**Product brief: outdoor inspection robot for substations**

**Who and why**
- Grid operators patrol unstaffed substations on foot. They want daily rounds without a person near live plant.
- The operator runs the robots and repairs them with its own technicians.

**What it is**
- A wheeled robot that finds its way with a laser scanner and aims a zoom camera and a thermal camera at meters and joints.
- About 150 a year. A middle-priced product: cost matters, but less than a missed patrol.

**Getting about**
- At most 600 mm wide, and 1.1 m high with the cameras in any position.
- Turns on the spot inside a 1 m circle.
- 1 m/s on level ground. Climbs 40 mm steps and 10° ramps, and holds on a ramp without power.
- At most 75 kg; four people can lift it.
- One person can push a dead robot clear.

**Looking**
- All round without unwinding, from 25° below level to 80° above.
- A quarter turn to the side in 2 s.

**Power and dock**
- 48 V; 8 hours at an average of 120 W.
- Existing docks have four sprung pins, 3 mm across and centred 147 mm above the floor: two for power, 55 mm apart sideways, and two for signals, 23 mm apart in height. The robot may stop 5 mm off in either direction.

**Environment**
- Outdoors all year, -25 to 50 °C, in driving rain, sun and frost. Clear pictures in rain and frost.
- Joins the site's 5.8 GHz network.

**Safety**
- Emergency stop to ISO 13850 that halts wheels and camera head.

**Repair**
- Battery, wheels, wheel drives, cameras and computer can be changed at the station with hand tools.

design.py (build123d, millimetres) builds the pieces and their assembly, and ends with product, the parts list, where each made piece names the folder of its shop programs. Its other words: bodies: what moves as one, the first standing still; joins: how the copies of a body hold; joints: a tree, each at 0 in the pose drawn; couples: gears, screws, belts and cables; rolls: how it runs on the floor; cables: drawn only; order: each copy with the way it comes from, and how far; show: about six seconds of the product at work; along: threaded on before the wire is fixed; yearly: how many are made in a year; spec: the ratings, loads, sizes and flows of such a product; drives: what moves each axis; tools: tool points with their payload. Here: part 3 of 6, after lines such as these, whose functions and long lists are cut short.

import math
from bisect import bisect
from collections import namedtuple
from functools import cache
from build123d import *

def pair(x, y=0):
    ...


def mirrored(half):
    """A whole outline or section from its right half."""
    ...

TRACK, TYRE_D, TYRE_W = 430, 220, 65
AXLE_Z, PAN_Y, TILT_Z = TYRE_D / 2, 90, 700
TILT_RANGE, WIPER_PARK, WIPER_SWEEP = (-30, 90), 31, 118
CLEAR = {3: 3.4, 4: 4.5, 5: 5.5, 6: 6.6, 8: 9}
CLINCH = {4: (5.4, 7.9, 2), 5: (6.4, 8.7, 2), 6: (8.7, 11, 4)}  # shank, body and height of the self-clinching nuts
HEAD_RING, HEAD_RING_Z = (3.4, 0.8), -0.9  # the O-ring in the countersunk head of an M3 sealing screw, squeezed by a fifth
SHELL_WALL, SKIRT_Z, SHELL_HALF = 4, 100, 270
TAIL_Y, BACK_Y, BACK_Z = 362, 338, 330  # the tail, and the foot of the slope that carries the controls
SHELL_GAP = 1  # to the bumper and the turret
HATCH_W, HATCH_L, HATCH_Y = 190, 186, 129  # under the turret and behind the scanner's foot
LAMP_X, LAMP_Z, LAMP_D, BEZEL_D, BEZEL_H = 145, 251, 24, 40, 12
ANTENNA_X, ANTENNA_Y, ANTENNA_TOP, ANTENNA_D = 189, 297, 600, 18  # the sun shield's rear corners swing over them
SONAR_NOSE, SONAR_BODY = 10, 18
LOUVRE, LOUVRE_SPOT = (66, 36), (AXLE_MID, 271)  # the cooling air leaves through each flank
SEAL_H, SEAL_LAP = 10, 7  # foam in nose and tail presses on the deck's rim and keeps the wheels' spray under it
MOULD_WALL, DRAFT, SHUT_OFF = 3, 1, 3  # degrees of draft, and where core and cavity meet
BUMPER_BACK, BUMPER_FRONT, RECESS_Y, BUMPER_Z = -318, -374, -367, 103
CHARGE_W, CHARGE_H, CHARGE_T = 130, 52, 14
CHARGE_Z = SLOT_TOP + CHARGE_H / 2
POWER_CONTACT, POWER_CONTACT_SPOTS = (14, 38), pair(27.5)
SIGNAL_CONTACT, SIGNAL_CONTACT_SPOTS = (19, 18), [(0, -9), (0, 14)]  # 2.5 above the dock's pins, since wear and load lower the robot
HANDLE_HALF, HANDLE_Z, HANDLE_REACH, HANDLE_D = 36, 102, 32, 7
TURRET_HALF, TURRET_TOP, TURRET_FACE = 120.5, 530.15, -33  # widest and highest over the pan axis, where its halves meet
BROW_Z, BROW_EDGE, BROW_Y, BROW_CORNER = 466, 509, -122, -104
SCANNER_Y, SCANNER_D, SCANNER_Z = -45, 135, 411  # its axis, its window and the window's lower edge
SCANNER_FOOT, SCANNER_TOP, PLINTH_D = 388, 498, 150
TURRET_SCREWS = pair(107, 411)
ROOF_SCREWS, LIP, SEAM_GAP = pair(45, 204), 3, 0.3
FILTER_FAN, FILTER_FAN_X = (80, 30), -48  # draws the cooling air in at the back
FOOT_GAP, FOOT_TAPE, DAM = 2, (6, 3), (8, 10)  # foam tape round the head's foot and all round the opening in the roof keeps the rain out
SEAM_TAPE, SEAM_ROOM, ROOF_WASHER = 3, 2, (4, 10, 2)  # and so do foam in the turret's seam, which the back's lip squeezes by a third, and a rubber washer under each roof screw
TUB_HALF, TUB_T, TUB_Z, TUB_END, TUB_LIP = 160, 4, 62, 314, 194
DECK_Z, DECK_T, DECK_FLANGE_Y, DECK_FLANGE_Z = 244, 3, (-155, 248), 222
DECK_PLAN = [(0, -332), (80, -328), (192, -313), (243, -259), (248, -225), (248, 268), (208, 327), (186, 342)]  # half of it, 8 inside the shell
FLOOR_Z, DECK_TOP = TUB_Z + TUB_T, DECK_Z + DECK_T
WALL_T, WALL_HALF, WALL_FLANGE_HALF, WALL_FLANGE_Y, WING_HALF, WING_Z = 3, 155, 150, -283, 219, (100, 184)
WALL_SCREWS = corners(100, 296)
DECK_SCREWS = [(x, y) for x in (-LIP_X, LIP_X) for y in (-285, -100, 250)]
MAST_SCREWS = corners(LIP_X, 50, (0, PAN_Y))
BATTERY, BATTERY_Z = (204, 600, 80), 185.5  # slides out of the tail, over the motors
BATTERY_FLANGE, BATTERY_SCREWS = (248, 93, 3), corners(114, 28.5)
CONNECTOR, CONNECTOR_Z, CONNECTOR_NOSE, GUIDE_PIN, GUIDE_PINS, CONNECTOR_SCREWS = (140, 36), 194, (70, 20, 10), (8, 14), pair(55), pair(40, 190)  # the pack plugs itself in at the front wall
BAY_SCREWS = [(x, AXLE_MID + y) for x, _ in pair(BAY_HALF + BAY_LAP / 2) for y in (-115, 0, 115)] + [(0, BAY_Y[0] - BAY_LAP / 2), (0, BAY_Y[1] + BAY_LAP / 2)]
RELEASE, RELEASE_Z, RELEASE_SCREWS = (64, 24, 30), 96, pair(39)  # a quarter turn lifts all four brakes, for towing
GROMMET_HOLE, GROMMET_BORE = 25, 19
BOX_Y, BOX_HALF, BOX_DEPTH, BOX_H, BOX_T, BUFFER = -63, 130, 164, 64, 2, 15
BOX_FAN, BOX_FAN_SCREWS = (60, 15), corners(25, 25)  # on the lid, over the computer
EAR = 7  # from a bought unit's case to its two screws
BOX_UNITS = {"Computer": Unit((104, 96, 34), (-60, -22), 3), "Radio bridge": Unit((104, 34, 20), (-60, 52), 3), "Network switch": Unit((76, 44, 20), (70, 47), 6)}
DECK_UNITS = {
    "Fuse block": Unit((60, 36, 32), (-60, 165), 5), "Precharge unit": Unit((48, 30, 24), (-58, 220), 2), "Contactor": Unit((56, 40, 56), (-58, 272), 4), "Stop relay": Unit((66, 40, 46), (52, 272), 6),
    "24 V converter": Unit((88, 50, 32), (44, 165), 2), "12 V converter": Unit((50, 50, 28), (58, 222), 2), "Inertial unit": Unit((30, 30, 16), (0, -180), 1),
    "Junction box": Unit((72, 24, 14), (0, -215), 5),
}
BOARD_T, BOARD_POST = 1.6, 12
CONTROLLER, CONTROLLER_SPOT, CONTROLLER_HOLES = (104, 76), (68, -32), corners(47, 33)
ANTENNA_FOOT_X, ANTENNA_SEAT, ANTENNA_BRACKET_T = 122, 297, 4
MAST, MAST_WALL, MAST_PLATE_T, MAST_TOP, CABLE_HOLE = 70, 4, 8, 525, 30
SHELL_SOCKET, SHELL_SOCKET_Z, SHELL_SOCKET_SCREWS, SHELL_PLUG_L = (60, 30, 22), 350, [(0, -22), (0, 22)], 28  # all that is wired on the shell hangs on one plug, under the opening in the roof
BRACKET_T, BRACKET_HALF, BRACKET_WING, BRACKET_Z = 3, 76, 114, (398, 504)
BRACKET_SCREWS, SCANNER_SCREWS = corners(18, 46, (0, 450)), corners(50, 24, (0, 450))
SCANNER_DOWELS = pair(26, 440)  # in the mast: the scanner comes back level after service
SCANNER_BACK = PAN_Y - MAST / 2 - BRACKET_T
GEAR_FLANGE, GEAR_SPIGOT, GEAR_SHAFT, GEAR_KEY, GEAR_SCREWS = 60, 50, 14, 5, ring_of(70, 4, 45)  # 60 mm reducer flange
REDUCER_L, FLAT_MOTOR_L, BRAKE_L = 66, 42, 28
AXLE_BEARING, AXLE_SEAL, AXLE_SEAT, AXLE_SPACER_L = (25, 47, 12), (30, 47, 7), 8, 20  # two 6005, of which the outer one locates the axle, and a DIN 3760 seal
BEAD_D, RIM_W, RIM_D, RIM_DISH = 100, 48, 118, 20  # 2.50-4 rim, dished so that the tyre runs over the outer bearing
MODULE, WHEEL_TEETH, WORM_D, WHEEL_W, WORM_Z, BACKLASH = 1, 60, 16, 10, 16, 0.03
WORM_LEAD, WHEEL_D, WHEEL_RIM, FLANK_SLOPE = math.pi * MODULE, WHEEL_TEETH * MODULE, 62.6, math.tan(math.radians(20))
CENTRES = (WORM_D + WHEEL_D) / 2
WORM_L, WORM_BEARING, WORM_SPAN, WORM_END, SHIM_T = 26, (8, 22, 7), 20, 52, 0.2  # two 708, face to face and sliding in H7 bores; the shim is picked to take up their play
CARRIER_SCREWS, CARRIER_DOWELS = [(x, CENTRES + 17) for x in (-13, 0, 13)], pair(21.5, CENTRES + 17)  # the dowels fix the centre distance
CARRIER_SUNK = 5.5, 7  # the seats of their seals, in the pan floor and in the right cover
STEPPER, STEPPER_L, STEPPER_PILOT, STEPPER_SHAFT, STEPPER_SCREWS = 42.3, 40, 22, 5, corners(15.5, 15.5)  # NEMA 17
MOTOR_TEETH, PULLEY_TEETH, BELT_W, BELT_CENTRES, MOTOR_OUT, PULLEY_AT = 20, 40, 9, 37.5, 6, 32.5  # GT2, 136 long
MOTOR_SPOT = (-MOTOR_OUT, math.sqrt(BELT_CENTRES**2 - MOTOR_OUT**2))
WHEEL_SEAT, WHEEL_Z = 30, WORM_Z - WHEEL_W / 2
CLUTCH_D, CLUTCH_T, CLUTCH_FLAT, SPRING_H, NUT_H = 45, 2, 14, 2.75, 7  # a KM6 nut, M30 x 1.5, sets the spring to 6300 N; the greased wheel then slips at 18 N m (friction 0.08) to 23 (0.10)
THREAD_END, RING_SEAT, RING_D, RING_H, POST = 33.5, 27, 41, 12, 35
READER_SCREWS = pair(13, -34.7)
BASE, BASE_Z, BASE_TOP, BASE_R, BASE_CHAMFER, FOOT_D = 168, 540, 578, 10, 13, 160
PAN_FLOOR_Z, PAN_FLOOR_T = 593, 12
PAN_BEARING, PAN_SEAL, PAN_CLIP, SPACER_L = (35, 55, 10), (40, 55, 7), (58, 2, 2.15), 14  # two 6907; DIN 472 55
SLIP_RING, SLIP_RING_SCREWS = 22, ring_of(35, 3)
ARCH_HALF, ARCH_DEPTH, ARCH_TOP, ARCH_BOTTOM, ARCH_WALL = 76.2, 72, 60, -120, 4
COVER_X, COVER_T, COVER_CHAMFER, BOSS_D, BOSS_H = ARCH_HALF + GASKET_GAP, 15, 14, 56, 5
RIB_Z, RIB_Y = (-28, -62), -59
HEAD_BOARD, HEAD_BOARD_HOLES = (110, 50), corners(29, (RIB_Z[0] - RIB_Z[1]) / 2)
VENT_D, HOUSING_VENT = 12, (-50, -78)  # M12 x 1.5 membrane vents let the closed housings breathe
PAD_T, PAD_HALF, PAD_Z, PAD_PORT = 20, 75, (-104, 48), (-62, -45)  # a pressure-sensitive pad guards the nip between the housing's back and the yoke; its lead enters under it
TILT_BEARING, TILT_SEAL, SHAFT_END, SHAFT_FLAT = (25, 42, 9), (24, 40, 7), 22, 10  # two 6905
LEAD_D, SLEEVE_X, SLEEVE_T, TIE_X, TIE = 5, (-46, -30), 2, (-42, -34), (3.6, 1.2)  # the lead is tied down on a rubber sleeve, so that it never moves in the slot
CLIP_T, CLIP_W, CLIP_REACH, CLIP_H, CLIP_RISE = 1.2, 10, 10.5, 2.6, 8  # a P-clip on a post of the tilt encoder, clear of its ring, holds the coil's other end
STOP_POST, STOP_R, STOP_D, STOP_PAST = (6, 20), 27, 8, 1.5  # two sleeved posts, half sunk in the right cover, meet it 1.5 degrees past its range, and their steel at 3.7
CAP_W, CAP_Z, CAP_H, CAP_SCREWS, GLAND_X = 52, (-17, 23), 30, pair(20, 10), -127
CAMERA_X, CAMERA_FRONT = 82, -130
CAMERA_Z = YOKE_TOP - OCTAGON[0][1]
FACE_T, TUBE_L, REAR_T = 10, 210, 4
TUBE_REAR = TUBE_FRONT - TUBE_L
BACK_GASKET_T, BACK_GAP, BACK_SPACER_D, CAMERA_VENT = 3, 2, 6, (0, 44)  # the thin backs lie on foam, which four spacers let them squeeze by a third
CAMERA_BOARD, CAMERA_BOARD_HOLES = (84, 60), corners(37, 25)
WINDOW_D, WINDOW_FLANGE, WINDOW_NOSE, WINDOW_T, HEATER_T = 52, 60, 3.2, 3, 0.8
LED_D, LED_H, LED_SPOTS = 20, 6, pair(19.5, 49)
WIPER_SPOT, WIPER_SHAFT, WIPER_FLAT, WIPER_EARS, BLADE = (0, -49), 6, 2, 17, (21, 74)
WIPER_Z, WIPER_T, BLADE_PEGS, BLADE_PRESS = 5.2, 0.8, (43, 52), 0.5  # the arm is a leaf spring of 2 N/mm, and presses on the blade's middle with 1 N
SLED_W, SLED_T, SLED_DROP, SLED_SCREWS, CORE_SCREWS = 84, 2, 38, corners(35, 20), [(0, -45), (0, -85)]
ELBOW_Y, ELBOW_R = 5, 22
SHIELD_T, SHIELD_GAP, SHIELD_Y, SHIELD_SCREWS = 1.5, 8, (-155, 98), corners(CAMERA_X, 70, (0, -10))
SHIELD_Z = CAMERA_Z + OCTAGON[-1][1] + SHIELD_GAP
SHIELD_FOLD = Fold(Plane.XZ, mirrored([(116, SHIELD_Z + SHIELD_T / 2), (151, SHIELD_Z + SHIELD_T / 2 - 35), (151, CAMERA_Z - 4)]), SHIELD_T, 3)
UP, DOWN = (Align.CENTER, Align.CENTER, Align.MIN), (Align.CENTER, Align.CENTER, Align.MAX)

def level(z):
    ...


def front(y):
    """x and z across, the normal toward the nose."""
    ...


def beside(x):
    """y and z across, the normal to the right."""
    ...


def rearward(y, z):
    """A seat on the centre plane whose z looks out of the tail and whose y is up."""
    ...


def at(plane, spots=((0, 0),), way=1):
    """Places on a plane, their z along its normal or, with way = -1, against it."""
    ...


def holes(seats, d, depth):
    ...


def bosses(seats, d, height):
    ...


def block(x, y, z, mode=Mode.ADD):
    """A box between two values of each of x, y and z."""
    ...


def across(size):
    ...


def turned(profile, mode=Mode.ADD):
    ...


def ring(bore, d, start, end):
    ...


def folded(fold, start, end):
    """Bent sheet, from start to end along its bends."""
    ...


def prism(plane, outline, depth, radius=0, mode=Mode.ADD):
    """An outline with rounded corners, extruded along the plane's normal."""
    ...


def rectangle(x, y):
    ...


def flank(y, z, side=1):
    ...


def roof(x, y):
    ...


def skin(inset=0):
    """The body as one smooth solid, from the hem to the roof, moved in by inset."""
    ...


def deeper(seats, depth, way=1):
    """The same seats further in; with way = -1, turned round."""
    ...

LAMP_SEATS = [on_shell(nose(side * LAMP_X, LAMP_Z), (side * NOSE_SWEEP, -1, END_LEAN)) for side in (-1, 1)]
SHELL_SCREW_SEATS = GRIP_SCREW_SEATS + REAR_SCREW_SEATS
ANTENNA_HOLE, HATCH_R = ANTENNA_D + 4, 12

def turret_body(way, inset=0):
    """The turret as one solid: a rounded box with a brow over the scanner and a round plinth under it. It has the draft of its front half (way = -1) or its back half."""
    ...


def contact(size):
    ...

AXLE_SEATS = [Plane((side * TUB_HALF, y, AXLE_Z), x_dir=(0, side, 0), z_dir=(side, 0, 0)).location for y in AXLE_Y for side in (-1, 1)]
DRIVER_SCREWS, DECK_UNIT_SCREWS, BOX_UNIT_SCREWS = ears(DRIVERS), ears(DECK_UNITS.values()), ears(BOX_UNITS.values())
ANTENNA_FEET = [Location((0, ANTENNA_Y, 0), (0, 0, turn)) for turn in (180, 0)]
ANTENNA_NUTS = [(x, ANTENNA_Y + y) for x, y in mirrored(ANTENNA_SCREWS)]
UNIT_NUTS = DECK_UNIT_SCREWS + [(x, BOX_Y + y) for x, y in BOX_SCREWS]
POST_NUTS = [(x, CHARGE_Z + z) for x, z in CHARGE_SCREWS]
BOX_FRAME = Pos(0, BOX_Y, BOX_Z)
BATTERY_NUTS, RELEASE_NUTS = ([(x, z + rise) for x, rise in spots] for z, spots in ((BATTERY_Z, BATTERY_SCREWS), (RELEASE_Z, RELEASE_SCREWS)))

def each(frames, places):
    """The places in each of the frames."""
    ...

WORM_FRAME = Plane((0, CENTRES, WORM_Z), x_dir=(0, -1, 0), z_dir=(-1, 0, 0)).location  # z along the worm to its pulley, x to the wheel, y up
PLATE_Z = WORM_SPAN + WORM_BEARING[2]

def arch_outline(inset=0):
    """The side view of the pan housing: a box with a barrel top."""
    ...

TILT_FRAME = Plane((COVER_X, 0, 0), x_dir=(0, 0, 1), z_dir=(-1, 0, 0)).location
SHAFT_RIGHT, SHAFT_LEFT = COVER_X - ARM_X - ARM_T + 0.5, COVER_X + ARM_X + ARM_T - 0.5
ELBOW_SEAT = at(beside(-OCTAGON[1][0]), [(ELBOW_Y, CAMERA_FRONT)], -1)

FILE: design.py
@cache
def make_sun_shield():
    with BuildPart() as shield:
        folded(SHIELD_FOLD, -SHIELD_Y[1], -SHIELD_Y[0])
        fillet(shield.edges().filter_by(Axis.X).group_by(Axis.Z)[0], 6)
        holes(at(level(SHIELD_Z + SHIELD_T), SHIELD_SCREWS), CLEAR[4] + 0.5, SHIELD_T)
        prism(beside(-145), rectangle(across(30), (120, CAMERA_Z + ELBOW_Y + 16)), -10, 8, Mode.SUBTRACT)  # for the cable elbow
    return shield.part


def board(size, spots):
    with BuildPart() as pcb:
        Box(*size, BOARD_T, align=UP)
        holes(at(level(BOARD_T), spots), 3.2, BOARD_T)
    return pcb.part


@cache
def make_head_board():
    return board(HEAD_BOARD, HEAD_BOARD_HOLES)


@cache
def make_camera_board():
    return board(CAMERA_BOARD, CAMERA_BOARD_HOLES)


@cache
def make_controller_board():
    return board(CONTROLLER, CONTROLLER_HOLES)


# ================================================================ bought: fasteners, bearings and seals
HEADS = {  # diameter, height and key of the heads
    "ISO4762": {3: (5.5, 3, 2.5), 4: (7, 4, 3), 5: (8.5, 5, 4), 6: (10, 6, 5), 8: (13, 8, 6)},
    "ISO7380": {3: (5.7, 1.65, 2), 4: (7.6, 2.2, 2.5), 5: (9.5, 2.75, 3), 6: (10.5, 3.3, 4)},
    "ISO10642": {3: (6.72, 1.86, 2), 4: (8.96, 2.48, 2.5), 6: (13.44, 3.72, 4)},
    "ISO4026": {3: (3, 0, 1.5)},
    "TAPPING": {2.9: (5.5, 2.4, 2), 4.2: (8, 3.5, 3)},
}
SCREWS = {
    "Floor screw": "ISO7380 M5x10", "Deck screw": "ISO7380 M5x10", "Hatch screw": "ISO7380 M5x12", "Shell screw": "ISO7380 M5x12", "Grip screw": "ISO7380 M5x16", "Mast screw": "ISO4762 M6x20",
    "Bracket screw": "ISO7380 M4x8", "Socket screw": "ISO7380 M4x8", "Scanner screw": "ISO7380 M5x10", "Turret screw": "ISO7380 M4x10", "Roof screw": "ISO7380 M4x12", "Panel screw": "TAPPING 4.2x45", "Pod screw": "TAPPING 4.2x13",
    "Handle screw": "ISO7380 M4x12", "Charging plate screw": "ISO4762 M4x16", "Contact screw": "ISO7380 M4x8", "Driver screw": "ISO7380 M4x6", "Unit screw": "ISO7380 M4x8",
    "Tray screw": "ISO7380 M4x8", "Lid screw": "ISO7380 M4x8", "Antenna screw": "ISO7380 M4x14", "Post screw": "ISO7380 M3x6", "Board screw": "ISO7380 M3x6",
    "Axle screw": "ISO4762 M5x20", "Wheel bolt": "ISO4762 M6x14", "Head bolt": "ISO4762 M8x20", "Spindle screw": "ISO4762 M5x12", "Hub screw": "ISO4762 M5x16",
    "Slip ring screw": "ISO7380 M3x6", "Carrier screw": "ISO4762 M4x16", "Plate screw": "ISO7380 M3x8", "Stepper screw": "ISO7380 M3x6", "Pulley screw": "ISO4026 M3x6",
    "Pinion screw": "ISO4026 M3x6", "Ring screw": "ISO4026 M3x6", "Reader screw": "ISO4762 M4x16", "Clip screw": "ISO4762 M4x25", "Housing screw": "ISO10642 M3x10", "Rib screw": "ISO10642 M3x20",
    "Cover screw": "ISO4762 M4x16", "Shaft screw": "ISO7380 M6x12", "Arm screw": "ISO10642 M4x20", "Yoke screw": "ISO10642 M4x12", "Cap screw": "ISO4762 M4x16",
    "Holder screw": "TAPPING 2.9x13", "Face screw": "ISO10642 M3x20", "Back screw": "ISO10642 M3x12", "Sled screw": "ISO7380 M3x6", "Core screw": "ISO7380 M3x6",
    "Servo screw": "ISO7380 M3x6", "Wiper screw": "ISO7380 M3x6", "Shield screw": "ISO7380 M4x14",
    "Battery screw": "ISO4762 M5x10", "Battery tray screw": "ISO7380 M4x8", "Connector screw": "ISO7380 M4x10", "Release screw": "ISO7380 M4x10", "Door screw": "ISO7380 M4x6", "Fan screw": "ISO7380 M4x12",
    "Plug screw": "ISO10642 M6x20", "Mast top screw": "ISO4762 M6x14", "Pinch screw": "ISO4762 M5x30", "Camera post screw": "ISO10642 M3x10", "Camera board screw": "ISO7380 M3x6",
}
SEALING = {"Rib screw": "Rib seal", "Camera post screw": "Camera post seal"}  # these pass a weather wall in a clearance hole, and have an O-ring under the head
PATCHED = ("Shell screw", "Grip screw", "Turret screw", "Roof screw", "Charging plate screw", "Contact screw", "Slip ring screw", "Reader screw", "Clip screw", "Fan screw", "Door screw", "Battery screw")
BEARINGS = {"6005": (AXLE_BEARING, 32, 130), "708": (WORM_BEARING, 12.6, 12), "6907": (PAN_BEARING, 41, 75), "6905": (TILT_BEARING, 30, 42)}  # sizes, inner ring, grams


def listed(name):
    """A piece's name in the parts list. The robot shakes, so every machine screw is locked: by a nylon patch where it bears on plastics or is often undone, else by a liquid, which also seals a thread that is cut right through a wall."""
    if not SCREWS.get(name, "").startswith("ISO"):
        return name
    return f"{name}, {'nylon locking patch' if name in PATCHED else 'thread lock'}"


def hexagon(z, flats, height, mode=Mode.ADD):
    with BuildSketch(level(z)) as section:
        RegularPolygon(flats / 2, 6, major_radius=False)
    extrude(section.sketch, height, mode=mode)


@cache
def lathed(*profile):
    with BuildPart() as part:
        turned(profile)
    return part.part


@cache
def screw(name):
    standard, size = SCREWS[name].split()
    d, length = (float(figure) for figure in size.lstrip("M").split("x"))
    across_head, high, key = HEADS[standard][d]
    head = {
        "ISO4762": [(d, 0), (across_head, 0), (across_head, high, 0.1 * d), (0, high)],
        "ISO7380": [(d, 0), (across_head, 0), (across_head, 0.15 * high), (0.9 * across_head, 0.45 * high), (0.7 * across_head, 0.78 * high), (0.45 * across_head, high), (0, high)],
        "TAPPING": [(d, 0), (across_head, 0), (across_head, 0.6 * high), (0.65 * across_head, high), (0, high)],
        "ISO10642": [(d, -high), (across_head, 0), (0, 0)],
        "ISO4026": [(d, 0), (0, 0)],
    }[standard]
    with BuildPart() as part:
        turned([(0, -length), (d, -length, 0.12 * d), *head])
        hexagon(head[-1][1], key, -0.45 * d, Mode.SUBTRACT)
        if name in SEALING:
            with Locations((0, 0, HEAD_RING_Z)):
                Torus(sum(HEAD_RING) / 2, 0.55 * HEAD_RING[1], mode=Mode.SUBTRACT)
    return part.part


def clinch_nut(d):
    shank, body, height = CLINCH[d]
    return lathed((d, -0.9), (shank, -0.9), (shank, 0), (body, 0), (body, height), (d, height))


def dowel(d, length):
    return lathed((0, 0), (d, 0, d / 10), (d, length, d / 10), (0, length))


@cache
def lock_nut(d, flats, height):
    with BuildPart() as nut:
        hexagon(0, flats, height)
        Hole(d / 2)
    return nut.part


@cache
def standoff(d, flats, length, stud=0):
    with BuildPart() as post:
        hexagon(0, flats, length)
        holes(at(level(length)), d, 10 if stud else length)
        if stud:
            bosses(at(Plane.XY, way=-1), d, stud)
    return post.part


def ball_track(d, width, play=0):
    near, far = 0.3 * width - play, 0.7 * width + play
    return [(d, near), (d + 2, near), (d + 2, far), (d, far)]


def inner_ring(number):
    (bore, _, width), shoulder, _ = BEARINGS[number]
    return lathed((bore, 0), (shoulder, 0), *ball_track(shoulder, width), (shoulder, width), (bore, width))


def outer_ring(number):  # with its seals
    (_, d, width), shoulder, _ = BEARINGS[number]
    land = (shoulder + 2 * d) / 3
    return lathed((shoulder + 0.1, 0.3), (land, 0.3), (land, 0), (d, 0, 0.3), (d, width, 0.3), (land, width), (land, width - 0.3), (shoulder + 0.1, width - 0.3), *ball_track(shoulder + 0.1, width, 0.03)[::-1])


def shaft_seal(shaft, d, width):
    """The air side lies on z = 0. The rubber case is 0.3 over its bore; the lip is drawn as it sits on the shaft."""
    return lathed((shaft + 3, 0), (d + 0.3, 0, 0.5), (d + 0.3, width, 0.5), (d - 3, width), (d - 3.4, 2), (shaft + 4.6, 2), (shaft + 4.6, width - 0.5), (shaft + 3, width - 0.5), (shaft, 0.72 * width), (shaft + 2.8, 2))


@cache
def circlip(groove, thickness, width):
    """On a shaft; with a negative width, in a bore."""
    with BuildPart() as clip:
        with BuildSketch():
            Circle(max(groove, groove + 2 * width) / 2)
            Circle(min(groove, groove + 2 * width) / 2, mode=Mode.SUBTRACT)
            with Locations(*pair(4, -math.sqrt((groove / 2 + 0.8 * width) ** 2 - 16))):  # the lugs
                Circle(0.6 * abs(width))
                Circle(1, mode=Mode.SUBTRACT)
            Rectangle(4.4, groove, align=(Align.CENTER, Align.MAX), mode=Mode.SUBTRACT)
        extrude(amount=thickness)
    return clip.part


@cache
def o_ring(bore, cord):
    with BuildPart() as seal:
        Torus((bore + cord) / 2, cord / 2)
    return seal.part


def grommet(panel):
    flange, lip = GROMMET_HOLE + 6, GROMMET_HOLE + 3
    return lathed((GROMMET_BORE, 2, 0.5), (GROMMET_BORE, -panel - 2, 0.5), (GROMMET_HOLE - 1, -panel - 2), (lip, -panel), (GROMMET_HOLE, -panel), (GROMMET_HOLE, 0), (flange, 0), (flange, 2, 0.8))


@cache
def roof_dam():  # a closed kerb
    width, height = DAM
    with BuildPart() as dam:
        with BuildSketch():
            for grow, mode in ((1.5 + width, Mode.ADD), (1.5, Mode.SUBTRACT)):
                RectangleRounded(HATCH_W + 2 * grow, HATCH_L + 2 * grow, HATCH_R + grow, mode=mode)
        extrude(amount=height)
    return dam.part


@cache
def seam_seal(side):  # in the rebate of the turret's front, from the head's foot down to the shell
    start = PAN_Y - LIP - (SEAM_ROOM + SEAM_TAPE) / 2
    with BuildPart() as seal:
        block((0, side * SHELL_HALF), (start, start + SEAM_TAPE), (roof(0, PAN_Y).Z + SHELL_GAP, TURRET_TOP))
        add(turret_body(-1, (MOULD_WALL - SEAM_GAP) / 2), mode=Mode.INTERSECT)
        add(turret_body(-1, MOULD_WALL), mode=Mode.SUBTRACT)
        holes(at(level(TURRET_TOP + 1), [(0, PAN_Y)]), FOOT_D + 2 * FOOT_TAPE[1], 12)
    return seal.part


@cache
def deck_seal(way):  # in the nose (way = -1) or the tail, from flange to flange; the deck's rim presses 3 into it as the shell is lowered
    with BuildPart() as seal:
        block(across(2 * SHELL_HALF), (DECK_FLANGE_Y[way > 0], way * TAIL_Y), (DECK_Z, DECK_Z + SEAL_H))
        add(skin(SHELL_WALL), mode=Mode.INTERSECT)
        with BuildSketch(level(DECK_Z)):
            Polygon(*mirrored(DECK_PLAN), align=None)
            offset(amount=-SEAL_LAP, kind=Kind.INTERSECTION)
        extrude(amount=SEAL_H, mode=Mode.SUBTRACT)
        holes(LAMP_SEATS, LAMP_D, LAMP_L - BEZEL_H + 1)
        holes(LAMP_SEATS, 3, BEZEL_D)
    return seal.part


def foot_seal():  # squeezed by a third
    return lathed(*ring(FOOT_D, FOOT_D + 2 * FOOT_TAPE[1], 0, FOOT_TAPE[0]))


def antenna_sleeve():  # seals and steadies the antenna in the shell, its wall squeezed by a fifth
    return lathed((ANTENNA_D - 0.4, 23), (ANTENNA_HOLE + 0.6, 23, 1), (ANTENNA_HOLE + 0.6, 74, 1.5), (ANTENNA_D - 0.4, 74))


LEAD_Z = RING_SEAT / 2 + SLEEVE_T + LEAD_D / 2  # from the tilt axis to the lead on its sleeve


def lead_sleeve():  # stretched onto the tilt shaft
    return lathed(*ring(RING_SEAT - 0.4, RING_SEAT + 2 * SLEEVE_T, *(COVER_X - x for x in SLEEVE_X)))


@cache
def lead_tie():  # round sleeve and lead
    width, thick = TIE
    with BuildPart() as tie:
        with BuildSketch():
            for grow, mode in ((thick, Mode.ADD), (0, Mode.SUBTRACT)):
                add(Face(round_both(RING_SEAT / 2 + SLEEVE_T + grow, LEAD_D / 2 + grow, -LEAD_Z)), mode=mode)
        extrude(amount=width / 2, both=True)
        block((RING_SEAT / 2 + SLEEVE_T + thick / 2, RING_SEAT / 2 + SLEEVE_T + 5.2), across(6.4), across(6.2))
    return tie.part


def round_both(large, small, apart):
    """The outline of a strap round a circle at the origin and a smaller one on the x axis."""
    side = Vector((large - small) / apart, math.sqrt(1 - ((large - small) / apart) ** 2))
    a, b, way = side * large, side * small + Vector(apart, 0), math.copysign(1, apart)
    with BuildLine(mode=Mode.PRIVATE) as line:
        ThreePointArc((a.X, -a.Y), (-way * large, 0), a)
        Line(a, b)
        ThreePointArc(b, (apart + way * small, 0), (b.X, -b.Y))
        Line((b.X, -b.Y), (a.X, -a.Y))
    return line.wire()


@cache
def lead_clip():  # its screw is at the origin; the two legs are drawn as one
    outer = LEAD_D / 2 + CLIP_T
    with BuildPart() as clip:
        bosses(at(front(CLIP_W / 2), [(CLIP_REACH, outer)]), 2 * outer, CLIP_W)
        block((-CLIP_W / 2, CLIP_REACH), across(CLIP_W), (0, CLIP_H))
        holes(at(front(-CLIP_W / 2), [(CLIP_REACH, outer)]), LEAD_D, CLIP_W)
        holes(at(level(CLIP_H)), 4.4, CLIP_H)
    return clip.part


def box_mount():
    return lathed((0, -10), (4, -10, 0.4), (4, 0), (BUFFER, 0), (BUFFER, BUFFER), (4, BUFFER), (4, BUFFER - 5), (0, BUFFER - 5))


def stop_buffer():
    return lathed(*ring(STOP_POST[0] - 0.4, STOP_D, 0, STOP_POST[1] / 2))


@cache
def tilt_pad():  # bent round the back of the pan housing
    with BuildPart() as pad:
        with BuildSketch(Plane.YZ):
            add(arch_outline(-PAD_T))
            add(arch_outline(), mode=Mode.SUBTRACT)
        extrude(amount=PAD_HALF, both=True)
        block(across(4 * PAD_HALF), (0, 2 * ARCH_DEPTH), PAD_Z, Mode.INTERSECT)
    return pad.part


# ================================================================ bought: wheel drive
GEAR_BACK, KEY_Z, KEY_L = -TUB_T - REDUCER_L - FLAT_MOTOR_L - BRAKE_L, 18, 20
MOTOR_SOCKET, BRAKE_FERRULE = (0, GEAR_FLANGE / 2 + 8, GEAR_BACK + BRAKE_L + 12), (0, GEAR_FLANGE / 2 + 5, GEAR_BACK + BRAKE_L / 2)


@cache
def gear_motor_case():
    square = rectangle(across(GEAR_FLANGE), across(GEAR_FLANGE))
    with BuildPart() as case:
        turned([(0, GEAR_BACK), (56, GEAR_BACK, 2), (56, -TUB_T), (GEAR_SPIGOT, -TUB_T), (GEAR_SPIGOT, 3, 0.5), (17.1, 3), (17.1, -20), (0, -20)])
        prism(level(-TUB_T - 14), square, 14, 3)
        prism(level(GEAR_BACK + BRAKE_L), square, FLAT_MOTOR_L, 8)
        bosses(at(front(BRAKE_FERRULE[1]), [BRAKE_FERRULE[::2]]), 8, 10)
        holes(at(level(0)), 17.1, 20)
        block(across(16), (0, MOTOR_SOCKET[1]), (MOTOR_SOCKET[2] - 8, MOTOR_SOCKET[2] + 8))
        holes(at(level(-TUB_T), GEAR_SCREWS), 5, 12)
    return case.part


@cache
def axle_key():
    with BuildPart() as key:
        with BuildSketch(beside(GEAR_SHAFT / 2 - 3)), Locations((0, KEY_Z)):
            SlotOverall(KEY_L, GEAR_KEY, rotation=90)
        extrude(amount=GEAR_KEY)
    return key.part


@cache
def gear_motor_shaft():
    with BuildPart() as shaft:
        turned([(0, -19.9), (17, -19.9), (17, 3), (GEAR_SHAFT - 0.03, 3), (GEAR_SHAFT - 0.03, 30, 0.5), (0, 30)])
        add(axle_key(), mode=Mode.SUBTRACT)
    return shaft.part


@cache
def tyre():
    bead, tread, wide = BEAD_D / 2 - 0.5, TYRE_D / 2, RIM_W / 2 + 1  # stretched over the rim, and squeezed between its flanges
    half = [(wide, bead), (wide, RIM_D / 2 + 0.5), (TYRE_W / 2, RIM_D / 2 + 10), (TYRE_W / 2, tread - 5), (TYRE_W / 6, tread)]
    with BuildPart() as part:
        with BuildSketch(Plane.XZ) as section:
            Polygon(*[(r, z) for z, r in half] + [(r, -z) for z, r in half[::-1]], align=None)
            fillet([v for v in section.vertices() if v.X > RIM_D / 2 + 5], 14)
            with Locations(*[(tread, z) for z in (-18, -6, 6, 18)]):
                Rectangle(9, 3, mode=Mode.SUBTRACT)
        revolve(axis=Axis.Z)
    return part.part


def axle_plug():
    ribs = [point for z in (-2, -4, -6) for point in ((19.4, z), (20.5, z))]
    return lathed((0, 1.5), (24, 1.5, 0.8), (24, 0), (19.4, 0), *ribs, (19.4, -8), (17, -8), (17, 0), (0, 0))


# ================================================================ bought: worm drive
BELT_PITCH, BELT_TEETH, BELT_LAND, BELT_BACK = 2, 68, 0.254, 0.376
BELT_TURN = math.degrees(math.atan2(MOTOR_SPOT[1], MOTOR_SPOT[0]))
PULLEY_L, PULLEY_SCREW_Z, STEPPER_FLAT, WORM_FLAT = 19.5, 15.8, STEPPER_SHAFT / 2 - 0.5, WORM_BEARING[0] / 2 - 0.5
STEPPER_SOCKET = (STEPPER / 2 + 5, 0, 5 - STEPPER_L)
READER, READER_Y = (35, 20, 8), -31.5


@cache
def worm():
    tip, root, flat_from = WORM_D + 2 * MODULE, WORM_D / 2 - 1.25 * MODULE, WORM_END - 10
    turns, shoulder = math.ceil(WORM_L / 2 / WORM_LEAD) + 1, WORM_SPAN - SHIM_T
    with BuildSketch(Plane.XZ) as section:
        Polygon(*[(r, side * (WORM_LEAD / 4 + FLANK_SLOPE * (r - WORM_D / 2))) for r, side in ((root, -1), (tip / 2 + 0.2, -1), (tip / 2 + 0.2, 1), (root, 1))], align=None)
    groove = sweep(section.sketch, Helix(WORM_LEAD, WORM_LEAD, root), is_frenet=True)
    with BuildPart() as shaft:
        turned([(0, -PLATE_Z), (WORM_BEARING[0], -PLATE_Z, 0.5), (WORM_BEARING[0], -WORM_SPAN), (11, -WORM_SPAN), (11, -WORM_L / 2), (tip, -WORM_L / 2, 2.4),
                (tip, WORM_L / 2, 2.4), (11, WORM_L / 2), (11, shoulder), (WORM_BEARING[0], shoulder), (WORM_BEARING[0], WORM_END, 0.5), (0, WORM_END)])
        for k in range(-turns, turns):  # one start, right-handed
            add(Pos(0, 0, k * WORM_LEAD) * groove, mode=Mode.SUBTRACT)
        block((WORM_FLAT, WORM_D), across(WORM_D), (flat_from, WORM_END), Mode.SUBTRACT)
    return shaft.part


def wheel_section(w):
    """The worm wheel at w from its middle plane. Each flank is the curve that the worm's section there leaves when it is rolled along as a rack."""

    def contact(reach, side):
        r = math.hypot(reach, w)
        along = side * (WORM_LEAD / 4 - BACKLASH + FLANK_SLOPE * (r - WORM_D / 2)) - WORM_LEAD * math.atan2(w, reach) / math.tau
        point = Vector((WORM_D / 2 - reach) / (side * FLANK_SLOPE * reach / r + WORM_LEAD * w / math.tau / r**2), CENTRES - reach, WHEEL_W / 2 + w)
        return point.rotate(Axis.Z, math.degrees(2 * (point.X - along) / WHEEL_D))

    def flank(radius, side):
        reaches = [k / 200 for k in range(2100, 600, -1)]
        return contact(reaches[bisect(reaches, radius, key=lambda reach: math.hypot(*list(contact(reach, side))[:2]))], side)

    root, throat = (CENTRES - math.sqrt((WORM_D / 2 + depth * MODULE) ** 2 - w**2) for depth in (1.25, -1))
    tip = min(throat, WHEEL_RIM / 2)
    tooth = [flank(radius, 1) for radius in (root, (root + tip) / 2, tip)] + [flank(radius, -1) for radius in (tip, (root + tip) / 2, root)]
    teeth = [[point.rotate(Axis.Z, 360 * k / WHEEL_TEETH) for point in tooth] for k in range(WHEEL_TEETH)]
    return Face(Wire([edge for p, after in zip(teeth, teeth[1:] + teeth[:1])
                      for edge in (Edge.make_three_point_arc(*p[:3]), Edge.make_line(*p[2:4]), Edge.make_three_point_arc(*p[3:]), Edge.make_line(p[5], after[0]))]))


@cache
def worm_wheel():  # throated, so that it touches the worm along lines
    bore = WHEEL_SEAT + 0.02
    with BuildPart() as wheel:
        loft([wheel_section(k * WHEEL_W / 4) for k in range(-2, 3)])
        turned([(0, 0), (bore + 1, 0), (bore, 0.5), (bore, WHEEL_W - 0.5), (bore + 1, WHEEL_W), (0, WHEEL_W)], Mode.SUBTRACT)
    return wheel.part


def pitch_radius(teeth):
    return teeth * BELT_PITCH / (2 * math.pi)


@cache
def pulley(teeth, bore):
    land = pitch_radius(teeth) - BELT_LAND
    flange = 2 * round(land + 1.8)
    with BuildPart() as part:
        turned([(bore, 0), (flange, 0), (flange, 1), (2 * land, 1), (2 * land, BELT_W + 2), (flange, BELT_W + 2), (flange, BELT_W + 3), (bore + 12, BELT_W + 3), (bore + 12, PULLEY_L, 0.5), (bore, PULLEY_L)])
        with BuildSketch(level(1)), PolarLocations(land - 0.15, teeth):
            Circle(0.65)
        extrude(amount=BELT_W + 1, mode=Mode.SUBTRACT)
        holes(at(beside(flange), [(0, PULLEY_SCREW_Z)]), 3, flange)
    return part.part


@cache
def belt():
    """Round the large pulley at the origin and the small one on +x."""
    def loop(rise):
        return round_both(pitch_radius(PULLEY_TEETH) + rise, pitch_radius(MOTOR_TEETH) + rise, BELT_CENTRES)

    pitch_line = loop(0)
    first = pitch_line.param_at_point((-pitch_radius(PULLEY_TEETH), 0))
    teeth = [loop(-BELT_LAND - 0.2).closest_points(pitch_line @ ((first + k / BELT_TEETH) % 1))[0] for k in range(BELT_TEETH)]
    with BuildPart() as part:
        with BuildSketch():
            add(Face(loop(BELT_BACK), [loop(-BELT_LAND)]))
            with Locations(*teeth):
                Circle(0.45)
        extrude(amount=BELT_W)
    return part.part


@cache
def stepper_case():
    with BuildPart() as case:
        Box(STEPPER, STEPPER, STEPPER_L, align=DOWN)
        chamfer(case.edges().filter_by(Axis.Z), 4.5)
        bosses(at(Plane.XY), STEPPER_PILOT, 2)
        block((0, STEPPER_SOCKET[0]), across(10), (STEPPER_SOCKET[2] - 3, STEPPER_SOCKET[2] + 3))
        holes(at(level(2)), STEPPER_SHAFT + 0.1, STEPPER_L - 2)
        holes(at(Plane.XY, STEPPER_SCREWS), 3, 4.5)
    return case.part


@cache
def stepper_shaft():
    with BuildPart() as shaft:
        turned([(0, 4.1 - STEPPER_L), (STEPPER_SHAFT, 4.1 - STEPPER_L), (STEPPER_SHAFT, 24, 0.3), (0, 24)])
        block((STEPPER_FLAT, 5), across(5), (9, 24), Mode.SUBTRACT)
    return shaft.part


def disc_spring():  # as it is set, pressed 0.45 flatter
    return lathed((WHEEL_SEAT + 0.5, 0.25), (CLUTCH_D - 6, 0), (CLUTCH_D, 0), (CLUTCH_D, SPRING_H - 0.25), (WHEEL_SEAT + 6.5, SPRING_H), (WHEEL_SEAT + 0.5, SPRING_H))


@cache
def shaft_nut():
    with BuildPart() as nut:
        turned([(WHEEL_SEAT, 0), (38, 0), (CLUTCH_D, 2), (CLUTCH_D, NUT_H, 0.4), (WHEEL_SEAT, NUT_H)])
        with PolarLocations(CLUTCH_D / 2, 4):
            Box(4, 5, NUT_H, align=UP, mode=Mode.SUBTRACT)
    return nut.part


@cache
def encoder_ring():
    with BuildPart() as part:
        turned([(RING_SEAT + 0.02, 0), (RING_D, 0, 0.4), (RING_D, RING_H, 0.4), (RING_SEAT + 0.02, RING_H)])
        holes(at(beside(RING_D), [(0, RING_H - 3)]), 3, RING_D)
    return part.part


@cache
def encoder_reader():
    with BuildPart() as reader:
        prism(Plane.XY, rectangle(across(READER[0]), (READER_Y - READER[1] / 2, READER_Y + READER[1] / 2)), READER[2], 2)
        holes(at(level(READER[2]), READER_SCREWS), CLEAR[4], READER[2])
    return reader.part


SLIP_RING_ENDS, SLIP_RING_FLANGE = (-8, 44), 2.5


@cache
def slip_ring():  # the rotor at its top turns with the wires of the pan housing; it is drawn as one with the case
    low, high = SLIP_RING_ENDS
    with BuildPart() as part:
        turned([(0, low), (SLIP_RING, low, 1), (SLIP_RING, -SLIP_RING_FLANGE), (44, -SLIP_RING_FLANGE), (44, 0), (SLIP_RING, 0), (SLIP_RING, high - 9, 1), (7.8, high - 9), (7.8, high), (0, high)])
        holes(at(Plane.XY, SLIP_RING_SCREWS), CLEAR[3], SLIP_RING_FLANGE)
    return part.part


# ================================================================ bought: supply and controls
SOCKET_H, EAR_T, CONNECTOR_L = 6, 2, -2 * BUMPER_BACK - WALL_T - BATTERY[1]


def socket_x(unit, k):
    return (k - (unit.sockets - 1) / 2) * min(unit.size[0] / unit.sockets, 18)


@cache
def unit_case(unit):
    length, width, height = unit.size
    with BuildPart() as case:
        prism(Plane.XY, rectangle(across(length), across(width)), height, 3)
        chamfer(case.faces().sort_by(Axis.Z)[-1].edges(), 1)
        prism(Plane.XY, rectangle(across(length + 4 * EAR), across(20)), EAR_T, 3)
        holes(at(level(EAR_T), pair(length / 2 + EAR)), CLEAR[4], EAR_T)
        with Locations(*[(socket_x(unit, k), 0, height) for k in range(unit.sockets)]):
            Box(9.5, 12, SOCKET_H, align=UP)
    return case.part


CONNECTOR_THREADS = at(level(-CONNECTOR_L), [(x, z - CONNECTOR_Z) for x, z in CONNECTOR_SCREWS], -1)


@cache
def battery():  # z looks out of the tail, from the rear wall
    width, length, height = BATTERY
    with BuildPart() as pack:
        prism(Plane.XY, rectangle(across(width), across(height)), -length, 4)
        chamfer(pack.faces().sort_by(Axis.Z)[0].edges(), 2)
        prism(Plane.XY, rectangle(*map(across, BATTERY_FLANGE[:2])), BATTERY_FLANGE[2], 5)
        holes(at(level(BATTERY_FLANGE[2]), BATTERY_SCREWS), CLEAR[5] + 0.5, BATTERY_FLANGE[2])
        prism(front(8), rectangle(across(130), (BATTERY_FLANGE[2], 31)), 16, 1)  # its handle
        prism(front(8), rectangle(across(114), (BATTERY_FLANGE[2], 25)), 16, 5, Mode.SUBTRACT)
        mouth = Plane((0, CONNECTOR_Z - BATTERY_Z, -length))
        prism(mouth, rectangle(*(across(size + 0.4) for size in CONNECTOR_NOSE[:2])), CONNECTOR_NOSE[2] + 0.5, 4, Mode.SUBTRACT)
        holes(at(mouth, GUIDE_PINS, -1), GUIDE_PIN[0] + 0.2, GUIDE_PIN[1] + 1)
    return pack.part


@cache
def battery_connector():  # z looks into the pack, from its end
    with BuildPart() as connector:
        prism(Plane.XY, rectangle(*map(across, CONNECTOR)), -CONNECTOR_L, 3)
        prism(Plane.XY, rectangle(*map(across, CONNECTOR_NOSE[:2])), CONNECTOR_NOSE[2], 4)
        bosses(at(Plane.XY, GUIDE_PINS), *GUIDE_PIN)
        chamfer(connector.edges().group_by(Axis.Z)[-1], 2.5)
        holes(CONNECTOR_THREADS, 4, 9)
    return connector.part


@cache
def brake_release():
    width, height, depth = RELEASE
    with BuildPart() as release:
        prism(Plane.XY, rectangle(across(width), across(height)), -depth, 3)
        prism(Plane.XY, rectangle(across(width + 26), across(height + 4)), 3, 3)
        holes(at(level(3), RELEASE_SCREWS), CLEAR[4], 3)
    return release.part


@cache
def release_lever():
    with BuildPart() as lever:
        bosses(at(level(3)), 20, 8)
        prism(level(11), rectangle(across(44), across(8)), 16, 3)
    return lever.part


def fan_duct(d, start, end):
    """The air's way through a fan, round its hub and struts; the blades aren't drawn."""
    turned(ring(d / 2, d, start, end), Mode.SUBTRACT)
    for sizes in ((d + 1, 3), (3, d + 1)):
        block(*map(across, sizes), (start, start + 2.4))


def louvres(width, count, pitch, z):
    """Slots through a wall at z, which fall outward and shed the rain."""
    with Locations(*[Location((0, (k - (count - 1) / 2) * pitch, z), (35, 0, 0)) for k in range(count)]):
        Box(width, pitch / 2, 2.2 * pitch, mode=Mode.SUBTRACT)


@cache
def box_fan():  # blows toward -z
    side, depth = BOX_FAN
    with BuildPart() as fan:
        prism(Plane.XY, rectangle(across(side), across(side)), depth, 4)
        fan_duct(side - 3, 0, depth)
        holes(at(level(depth), BOX_FAN_SCREWS), 4.3, depth)
        holes(at(level(depth), BOX_FAN_SCREWS), 8.4, depth / 2)
    return fan.part


@cache
def filter_fan():  # its mat lies behind the louvres and isn't drawn
    side, depth = FILTER_FAN
    with BuildPart() as fan:
        prism(Plane.XY, rectangle(across(side + 14), across(side + 14)), 9, 5)
        prism(Plane.XY, rectangle(across(side), across(side)), -depth, 3)
        fan_duct(side - 4, -depth, -5)
        block(across(side - 4), across(side - 4), (-5, 4), Mode.SUBTRACT)
        louvres(side - 10, 7, 10, 7)
    return fan.part


@cache
def outlet_louvre():
    with BuildPart() as louvre:
        for grow, depth in ((8, 2.5), (-0.4, -SHELL_WALL - 2)):
            with BuildSketch():
                SlotOverall(LOUVRE[0] + grow, LOUVRE[1] + grow)
            extrude(amount=depth)
        louvres(40, 4, 7, -1.75)
    return louvre.part


@cache
def membrane_vent():
    with BuildPart() as vent:
        turned([(5, -6), (VENT_D, -6, 0.8), (VENT_D, 0), (15, 0), (15, 7, 1), (0, 7), (0, 2), (5, 2)])
        hexagon(0, 17, 4)
    return vent.part


HEAD_PLUG_OUT, HEAD_PLUG_DOWN, HEAD_SOCKET_L = 22, 24, 16
PLUG_KEY = (4.3, 6), across(2.4), (-9, 1.2)


@cache
def head_socket():
    with BuildPart() as socket:
        turned([(0, -HEAD_SOCKET_L), (12, -HEAD_SOCKET_L), (12, -11), (16, -11, 0.8), (16, 0), (19, 0), (19, 1.2), (11, 1.2), (11, -9), (0, -9)])
        block(*PLUG_KEY)
    return socket.part


def plug_barrel(out):
    """The keyed part of an angled plug, whose outlet stands so far from the socket. The socket's key ends at any angle, so the outlet swivels and is then locked; both are drawn as one."""
    turned([(0, -8.5), (11, -8.5, 0.5), (11, 1.2), (16, 1.2), (16, out + 9, 2), (0, out + 9)])
    block(*PLUG_KEY, Mode.SUBTRACT)


@cache
def head_plug():
    with BuildPart() as plug:
        plug_barrel(HEAD_PLUG_OUT)
        bosses(at(front(0), [(0, HEAD_PLUG_OUT)]), 14, HEAD_PLUG_DOWN)
    return plug.part


LATCH_W, LATCH_Z = 10, 16

@cache
def shell_socket():
    width, height, depth = SHELL_SOCKET
    with BuildPart() as socket:
        prism(Plane.XY, rectangle(across(width), across(height)), depth, 4)
        prism(Plane.XY, rectangle(across(20), across(height + 4 * EAR)), 3, 3)
        holes(at(level(3), SHELL_SOCKET_SCREWS), CLEAR[4], 3)
        prism(level(depth), rectangle(across(width - 8), across(height - 8)), -12.5, 3, Mode.SUBTRACT)
        for side in (-1, 1):  # notches for the plug's latches
            block(across(LATCH_W + 1), (side * (height / 2 - 1), side * height / 2), (LATCH_Z - 5, LATCH_Z), Mode.SUBTRACT)
    return socket.part


@cache
def shell_plug():
    width, height, depth = SHELL_SOCKET
    with BuildPart() as plug:
        prism(level(depth), rectangle(across(width), across(height)), SHELL_PLUG_L, 4)
        prism(level(depth), rectangle(across(width - 8.2), across(height - 8.2)), -12, 3)
        chamfer(plug.edges().group_by(Axis.Z)[0], 1)
        latch = [(0, depth + 20), (1.8, depth + 20), (1.8, LATCH_Z - 4), (0.3, LATCH_Z - 4), (-0.6, LATCH_Z - 1), (-0.6, LATCH_Z - 0.1), (0.3, LATCH_Z - 0.1), (0.3, depth + 14), (0, depth + 14)]
        for side in (-1, 1):
            prism(beside(-LATCH_W / 2), [(side * (height / 2 + y), z) for y, z in latch], LATCH_W)
    return plug.part


CONTROL_DEPTH = 47


def control_body(*above):
    """A 22 mm panel device with the given profile in front of the panel."""
    return lathed((0, -CONTROL_DEPTH), (21, -CONTROL_DEPTH, 1), (21, -16), (22, -16), (22, 0), (29.5, 0), *above)


def stop_button_body():
    return control_body((29.5, 11, 1), (18, 11), (18, 20), (0, 20))


def stop_button_head():
    return lathed((0, 20), (34, 20), (40, 26), (40, 33), (34, 37), (20, 39), (0, 39))


def reset_button():
    return control_body((29.5, 11, 1), (22, 11), (22, 13, 0.5), (0, 13))


def service_socket():
    return control_body((29.5, 4), (26, 4), (26, 16, 1.5), (0, 16))


@cache
def main_switch():
    with BuildPart() as switch:
        add(control_body((29.5, 11, 1), (0, 11)))
        prism(level(11), rectangle(across(7), across(28)), 14, 3)
    return switch.part


SONAR_L, SPEAKER_L = SHELL_WALL + 20, 20


def sonar():
    return lathed((0, 0), (SONAR_NOSE, 0, 0.5), (SONAR_NOSE, -SHELL_WALL), (SONAR_BODY, -SHELL_WALL), (SONAR_BODY, -SONAR_L, 1), (0, -SONAR_L))


def speaker():
    return lathed((0, -5), (20, -5), (44, 0), (50, 0), (50, -4), (32, -11), (32, -SPEAKER_L, 1), (0, -SPEAKER_L))


# ================================================================ bought: seen from outside
LAMP_L, LENS_D, RANGER_L, RANGER_HEAD, ANTENNA_CAP = 23, 16, 20, 12, 20
SCANNER_BOX, SCANNER_SOCKET = (62, (-20, SCANNER_BACK), (410, 488)), (45, 44, 400)


def lamp_body():
    return lathed((0, -LAMP_L), (16, -LAMP_L, 0.8), (16, 0), (LAMP_D, 0), (LAMP_D, 3, 1), (LENS_D, 3), (LENS_D, 1), (0, 1))


def lamp_lens():
    return lathed((0, 1), (LENS_D, 1), (LENS_D, 3), (12, 4.2), (6, 4.9), (0, 5))


def ranger():
    return lathed((0, -RANGER_L), (16, -RANGER_L, 0.8), (16, 0), (19, 0), (19, RANGER_HEAD, 1), (13, RANGER_HEAD), (13, RANGER_HEAD - 1.5), (0, RANGER_HEAD - 1.5))


@cache
def tow_handle():
    with BuildPart() as handle:
        with BuildLine(Plane.XZ) as path:
            FilletPolyline(*mirrored([(HANDLE_HALF, HANDLE_REACH), (HANDLE_HALF, 0)]), radius=6)
        with BuildSketch(), Locations((-HANDLE_HALF, 0)):
            Circle(HANDLE_D / 2)
        sweep(path=path.wire())
        holes(at(Plane.XY, pair(HANDLE_HALF), -1), 4, 12)
    return handle.part


TERMINAL_T, TERMINAL_REACH = 0.8, 16


@cache
def ring_terminal():
    with BuildPart() as terminal:
        Cylinder(4.75, TERMINAL_T, align=UP)
        block((0, 8), across(4), (0, TERMINAL_T))
        bosses(at(beside(7), [(0, 2.6)]), 5, TERMINAL_REACH - 7)
        holes(at(level(TERMINAL_T)), 4.3, TERMINAL_T)
    return terminal.part


def antenna_socket():
    return lathed((0, -16), (10, -16), (10, -10), (16, -10, 0.8), (16, 0), (20, 0), (20, 3), (16, 3), (16, 14, 0.8), (0, 14))


def antenna():
    top = ANTENNA_TOP - ANTENNA_SEAT - ANTENNA_CAP
    return lathed((16, 3), (20, 3), (20, 18), (ANTENNA_D, 20), (ANTENNA_D, top), (0, top), (0, 15), (16, 15))


def antenna_cap():
    return lathed((0, 0), (ANTENNA_D, 0), (ANTENNA_D, ANTENNA_CAP, 2), (0, ANTENNA_CAP))


@cache
def scanner_window():
    half, depth, height = SCANNER_BOX
    with BuildPart() as window:
        bosses(at(level(SCANNER_Z), [(0, SCANNER_Y)]), SCANNER_D, BROW_Z - SCANNER_Z)
        block(across(2 * half), depth, height, Mode.SUBTRACT)
    return window.part


@cache
def scanner_body():
    half, depth, height = SCANNER_BOX
    with BuildPart() as body:
        bosses(at(level(SCANNER_FOOT), [(0, SCANNER_Y)]), SCANNER_D, SCANNER_Z - SCANNER_FOOT)
        bosses(at(level(BROW_Z), [(0, SCANNER_Y)]), SCANNER_D, SCANNER_TOP - BROW_Z)
        block(across(2 * half), depth, height)
        bosses(at(level(SCANNER_SOCKET[2]), [SCANNER_SOCKET[:2]]), 14, 10)
        holes(at(front(SCANNER_BACK), SCANNER_SCREWS, -1), 5, 10)
        holes(at(front(SCANNER_BACK), SCANNER_DOWELS[:1], -1), 4.05, 6)
        with BuildSketch(front(SCANNER_BACK)), Locations(SCANNER_DOWELS[1]):  # a hole and a slot take the dowels
            SlotCenterToCenter(1, 4.05)
        extrude(amount=6, mode=Mode.SUBTRACT)
    return body.part


CABLE_D, GLAND_H, ELBOW_OUT, FITTING_L = 8, 25, 19, 35


@cache
def camera_plug():  # angled: x runs up its outlet, which ends in a gland
    out = COVER_X - GLAND_X - SHAFT_LEFT
    with BuildPart() as nut:
        turned([(0, -CAP_Z[1]), (14, -CAP_Z[1]), (14, 0), (19, 0), (19, 20), (15.2, GLAND_H), (0, GLAND_H)])
        hexagon(0, 19, 3.5)
        hexagon(7, 19, 12)
        holes(at(level(GLAND_H)), CABLE_D, 10)
    with BuildPart() as plug:
        plug_barrel(out)
        with Locations(*at(beside(CAP_Z[1] + 0.5), [(0, out)])):
            add(nut.part)
    return plug.part


ELBOW_END = Location((0, ELBOW_R, ELBOW_OUT + ELBOW_R), (-90, 0, 0))


@cache
def elbow():
    with BuildPart() as part:
        with BuildLine(Plane.YZ) as path:
            Line((0, 0), (0, ELBOW_OUT))
            RadiusArc((0, ELBOW_OUT), (ELBOW_R, ELBOW_OUT + ELBOW_R), ELBOW_R)
        with BuildSketch():
            Circle(11)
            Circle(6, mode=Mode.SUBTRACT)
        sweep(path=path.wire())
        turned(ring(12, 16, -7, 0))
    return part.part


def elbow_fitting():
    return lathed((CABLE_D, 0), (24, 0, 1), (24, 16, 1), (19, 16), (19, 26), (13, FITTING_L), (CABLE_D, FITTING_L))


# ================================================================ bought: in the cameras
CORE_FRONT, ZOOM_BACK, THERMAL_BACK, SERVO_BACK = -FACE_T - SLED_T - 1, -105, -95, -38
HEATER_Z, HEATER_TAB = -WINDOW_NOSE - WINDOW_T - HEATER_T, 22.5


def window():
    return lathed((0, 0), (WINDOW_D - 1, 0, 0.3), (WINDOW_D - 1, -WINDOW_NOSE), (WINDOW_FLANGE, -WINDOW_NOSE), (WINDOW_FLANGE, -WINDOW_NOSE - WINDOW_T), (0, -WINDOW_NOSE - WINDOW_T))


@cache
def window_heater():
    with BuildPart() as heater:
        turned(ring(WINDOW_D - 1, WINDOW_FLANGE, 0, HEATER_T))
        block(across(4), (-WINDOW_D / 2, 1 - HEATER_TAB), (0, HEATER_T))
    return heater.part


@cache
def camera_core(width, top, back):
    with BuildPart() as core:
        prism(level(back), rectangle(across(width), (-SLED_DROP, top)), CORE_FRONT - 14 - back, 2)
        turned([(0, CORE_FRONT - 3), (26, CORE_FRONT - 2), (34, CORE_FRONT), (40, CORE_FRONT), (40, CORE_FRONT - 14), (0, CORE_FRONT - 14)])
        holes(at(front(-SLED_DROP), CORE_SCREWS), 3, 6)
    return core.part


def led_reflector():
    return lathed((0, -LED_H), (LED_D, -LED_H), (LED_D, 0), (LED_D - 2, 0), (9, -3), (0, -3))


def led_emitter():
    return lathed((0, -3), (9, -3), (9, -1.6), (6, -0.4), (0, 0))


@cache
def servo_case():
    with BuildPart() as case:
        block(across(26), across(15), (SERVO_BACK, -FACE_T))
        prism(level(-FACE_T - 2), rectangle(across(2 * WIPER_EARS + 6), across(8)), 2, 2)
        holes(at(level(-FACE_T), pair(WIPER_EARS)), CLEAR[3], 2)
        holes(at(level(-FACE_T)), WIPER_SHAFT + 0.1, 10)
    return case.part


@cache
def servo_shaft():
    top = WIPER_Z + WIPER_T - 0.1
    with BuildPart() as shaft:
        turned([(0, -FACE_T - 9.9), (WIPER_SHAFT, -FACE_T - 9.9), (WIPER_SHAFT, top), (3, top), (3, -2), (0, -2)])
        block((WIPER_FLAT, 5), across(10), (WIPER_Z, top), Mode.SUBTRACT)
    return shaft.part


@cache
def wiper_blade():  # a tall thin lip under a stiff spine
    with BuildPart() as blade:
        prism(beside(BLADE[0]), mirrored([(0.2, -BLADE_PRESS), (0.4, 3.4), (2.5, 3.6), (2.5, WIPER_Z)]), BLADE[1] - BLADE[0])
        pegs = at(level(WIPER_Z), [(x, 0) for x in BLADE_PEGS])
        bosses(pegs, 2.7, WIPER_T)
        with Locations(*deeper(pegs, -WIPER_T)):  # barbs, pulled through the arm
            Cone(1.8, 1, 1.5, align=UP)
    return blade.part


SWITCH_PORTS = [(x, 0) for x in (-24, -8, 8, 24)]


@cache
def camera_switch():
    with BuildPart() as switch:
        add(board(CAMERA_BOARD, CAMERA_BOARD_HOLES))
        with Locations(*at(level(BOARD_T), SWITCH_PORTS)):
            Box(12, 6, SOCKET_H, align=UP)
    return switch.part


def microphone():
    return lathed((0, -7), (10, -7), (10, 0, 0.5), (0, 0))


# ================================================================ where every copy stands
def raised(frames, *heights, way=1):
    """Places up the z axis of each frame; with way = -1, turned round."""
    return each(frames, [Location((0, 0, z), (0 if way > 0 else 180, 0, 0)) for z in heights])


HERE, WALLS, BOX, BAY = [Location()], [Location(), Rot(0, 0, 180)], [BOX_FRAME], [Pos(0, 0, TUB_Z)]
MAST_AXIS, PAN, HEAD = [Pos(0, PAN_Y, 0)], [Pos(0, PAN_Y, PAN_FLOOR_Z)], [Pos(0, PAN_Y, TILT_Z)]
TILT = each(HEAD, [TILT_FRAME])
DRIVES = PAN + TILT
WORMS = each(DRIVES, [WORM_FRAME])
STEPPERS = each(WORMS, [Pos(*MOTOR_SPOT, PLATE_Z)])
ROTORS = each(STEPPERS, [Rot(0, 0, BELT_TURN)])
PULLEYS, PINIONS = raised(WORMS, PULLEY_AT), raised(ROTORS, PULLEY_AT - PLATE_Z)
CARRIER_SEATS = [frame * seat for frame, sunk, thick in zip(DRIVES, CARRIER_SUNK, (PAN_FLOOR_T, COVER_T)) for seat in at(level(sunk - thick), CARRIER_SCREWS, -1)]
READER_SEATS = each(DRIVES, at(level(POST + READER[2]), READER_SCREWS))
CLIP_SEAT = READER_SEATS[2:3]
CAMERAS = each(HEAD, at(front(CAMERA_FRONT), pair(CAMERA_X, CAMERA_Z)))
ZOOM, THERMAL = CAMERAS[:1], CAMERAS[1:]
WIPER = each(ZOOM, [Pos(WIPER_SPOT) * Rot(0, 0, WIPER_PARK)])
CAMERA_BACKS = raised(CAMERAS, TUBE_REAR - BACK_GAP, way=-1)
CAMERA_BOARD_Z = TUBE_REAR - BACK_GAP + BOARD_POST
CAMERA_BOARDS = raised(CAMERAS, CAMERA_BOARD_Z)
GEAR_SEATS = [seat * Rot(0, 0, math.copysign(90, -seat.position.X)) for seat in AXLE_SEATS]  # their sockets and brake ferrules all face the release in the tail
MAST_SIDES, REAR_INSIDE = each(MAST_AXIS, WALLS), front(-BUMPER_BACK - WALL_T)
CONNECTOR_SEAT = rearward(-BUMPER_BACK - BATTERY[1], CONNECTOR_Z)
SHELL_SOCKET_SEAT = rearward(PAN_Y + MAST / 2, SHELL_SOCKET_Z)
CHARGE = at(front(RECESS_Y), [(0, CHARGE_Z)])
TERMINALS = [seat * Rot(0, 0, turn) for seat, turn in zip(each(CHARGE, at(level(-CHARGE_T), POWER_CONTACT_SPOTS + SIGNAL_CONTACT_SPOTS, -1)), (0, 180, 180, 0))]
WALL_INSIDE = front(BUMPER_BACK + WALL_T)
ANTENNAS = each(ANTENNA_FEET, [Pos(ANTENNA_X, 0, ANTENNA_SEAT)])
CONTROLLER_SEAT = each(BOX, [Pos(*CONTROLLER_SPOT, BOX_T + BOARD_POST)])
BOARD_SEAT = each(HEAD, [Plane((0, RIB_Y + BOARD_POST, sum(RIB_Z) / 2), x_dir=(-1, 0, 0), z_dir=(0, 1, 0)).location])
ELBOW = each(each(ZOOM, ELBOW_SEAT), [Rot(0, 0, 90)])
UNITS = DECK_UNITS | BOX_UNITS

FRAME_PLACES = {
    "Tub": HERE, "Front wall": WALLS[:1], "Rear wall": WALLS[1:], "Deck": HERE,
    "Tub nut": at(level(FLOOR_Z), BAY_SCREWS) + at(level(DECK_Z - TUB_T), DECK_SCREWS, -1),
    "Mast nut": at(level(DECK_Z - TUB_T), MAST_SCREWS, -1),
    "Wall nut": each(WALLS, at(level(FLOOR_Z + WALL_T), WALL_SCREWS[::2]) + at(level(DECK_Z - WALL_T), WALL_SCREWS[::2], -1)),
    "Deck nut": deeper(SHELL_SCREW_SEATS, SHELL_WALL + DECK_T, -1),
    "Unit nut": at(level(DECK_Z), UNIT_NUTS, -1), "Post nut": at(WALL_INSIDE, POST_NUTS, -1), "Flange nut": at(level(DECK_Z - WALL_T), ANTENNA_NUTS, -1) + at(REAR_INSIDE, RELEASE_NUTS),
    "Tray nut": each(BOX, at(Plane.XY, BOX_UNIT_SCREWS, -1)), "Bracket nut": at(front(TURRET_FACE + MOULD_WALL + BRACKET_T), TURRET_SCREWS, -1),
    "Floor screw": at(level(TUB_Z), WALL_SCREWS, -1),
    "Deck screw": at(level(DECK_TOP), WALL_SCREWS + DECK_SCREWS),
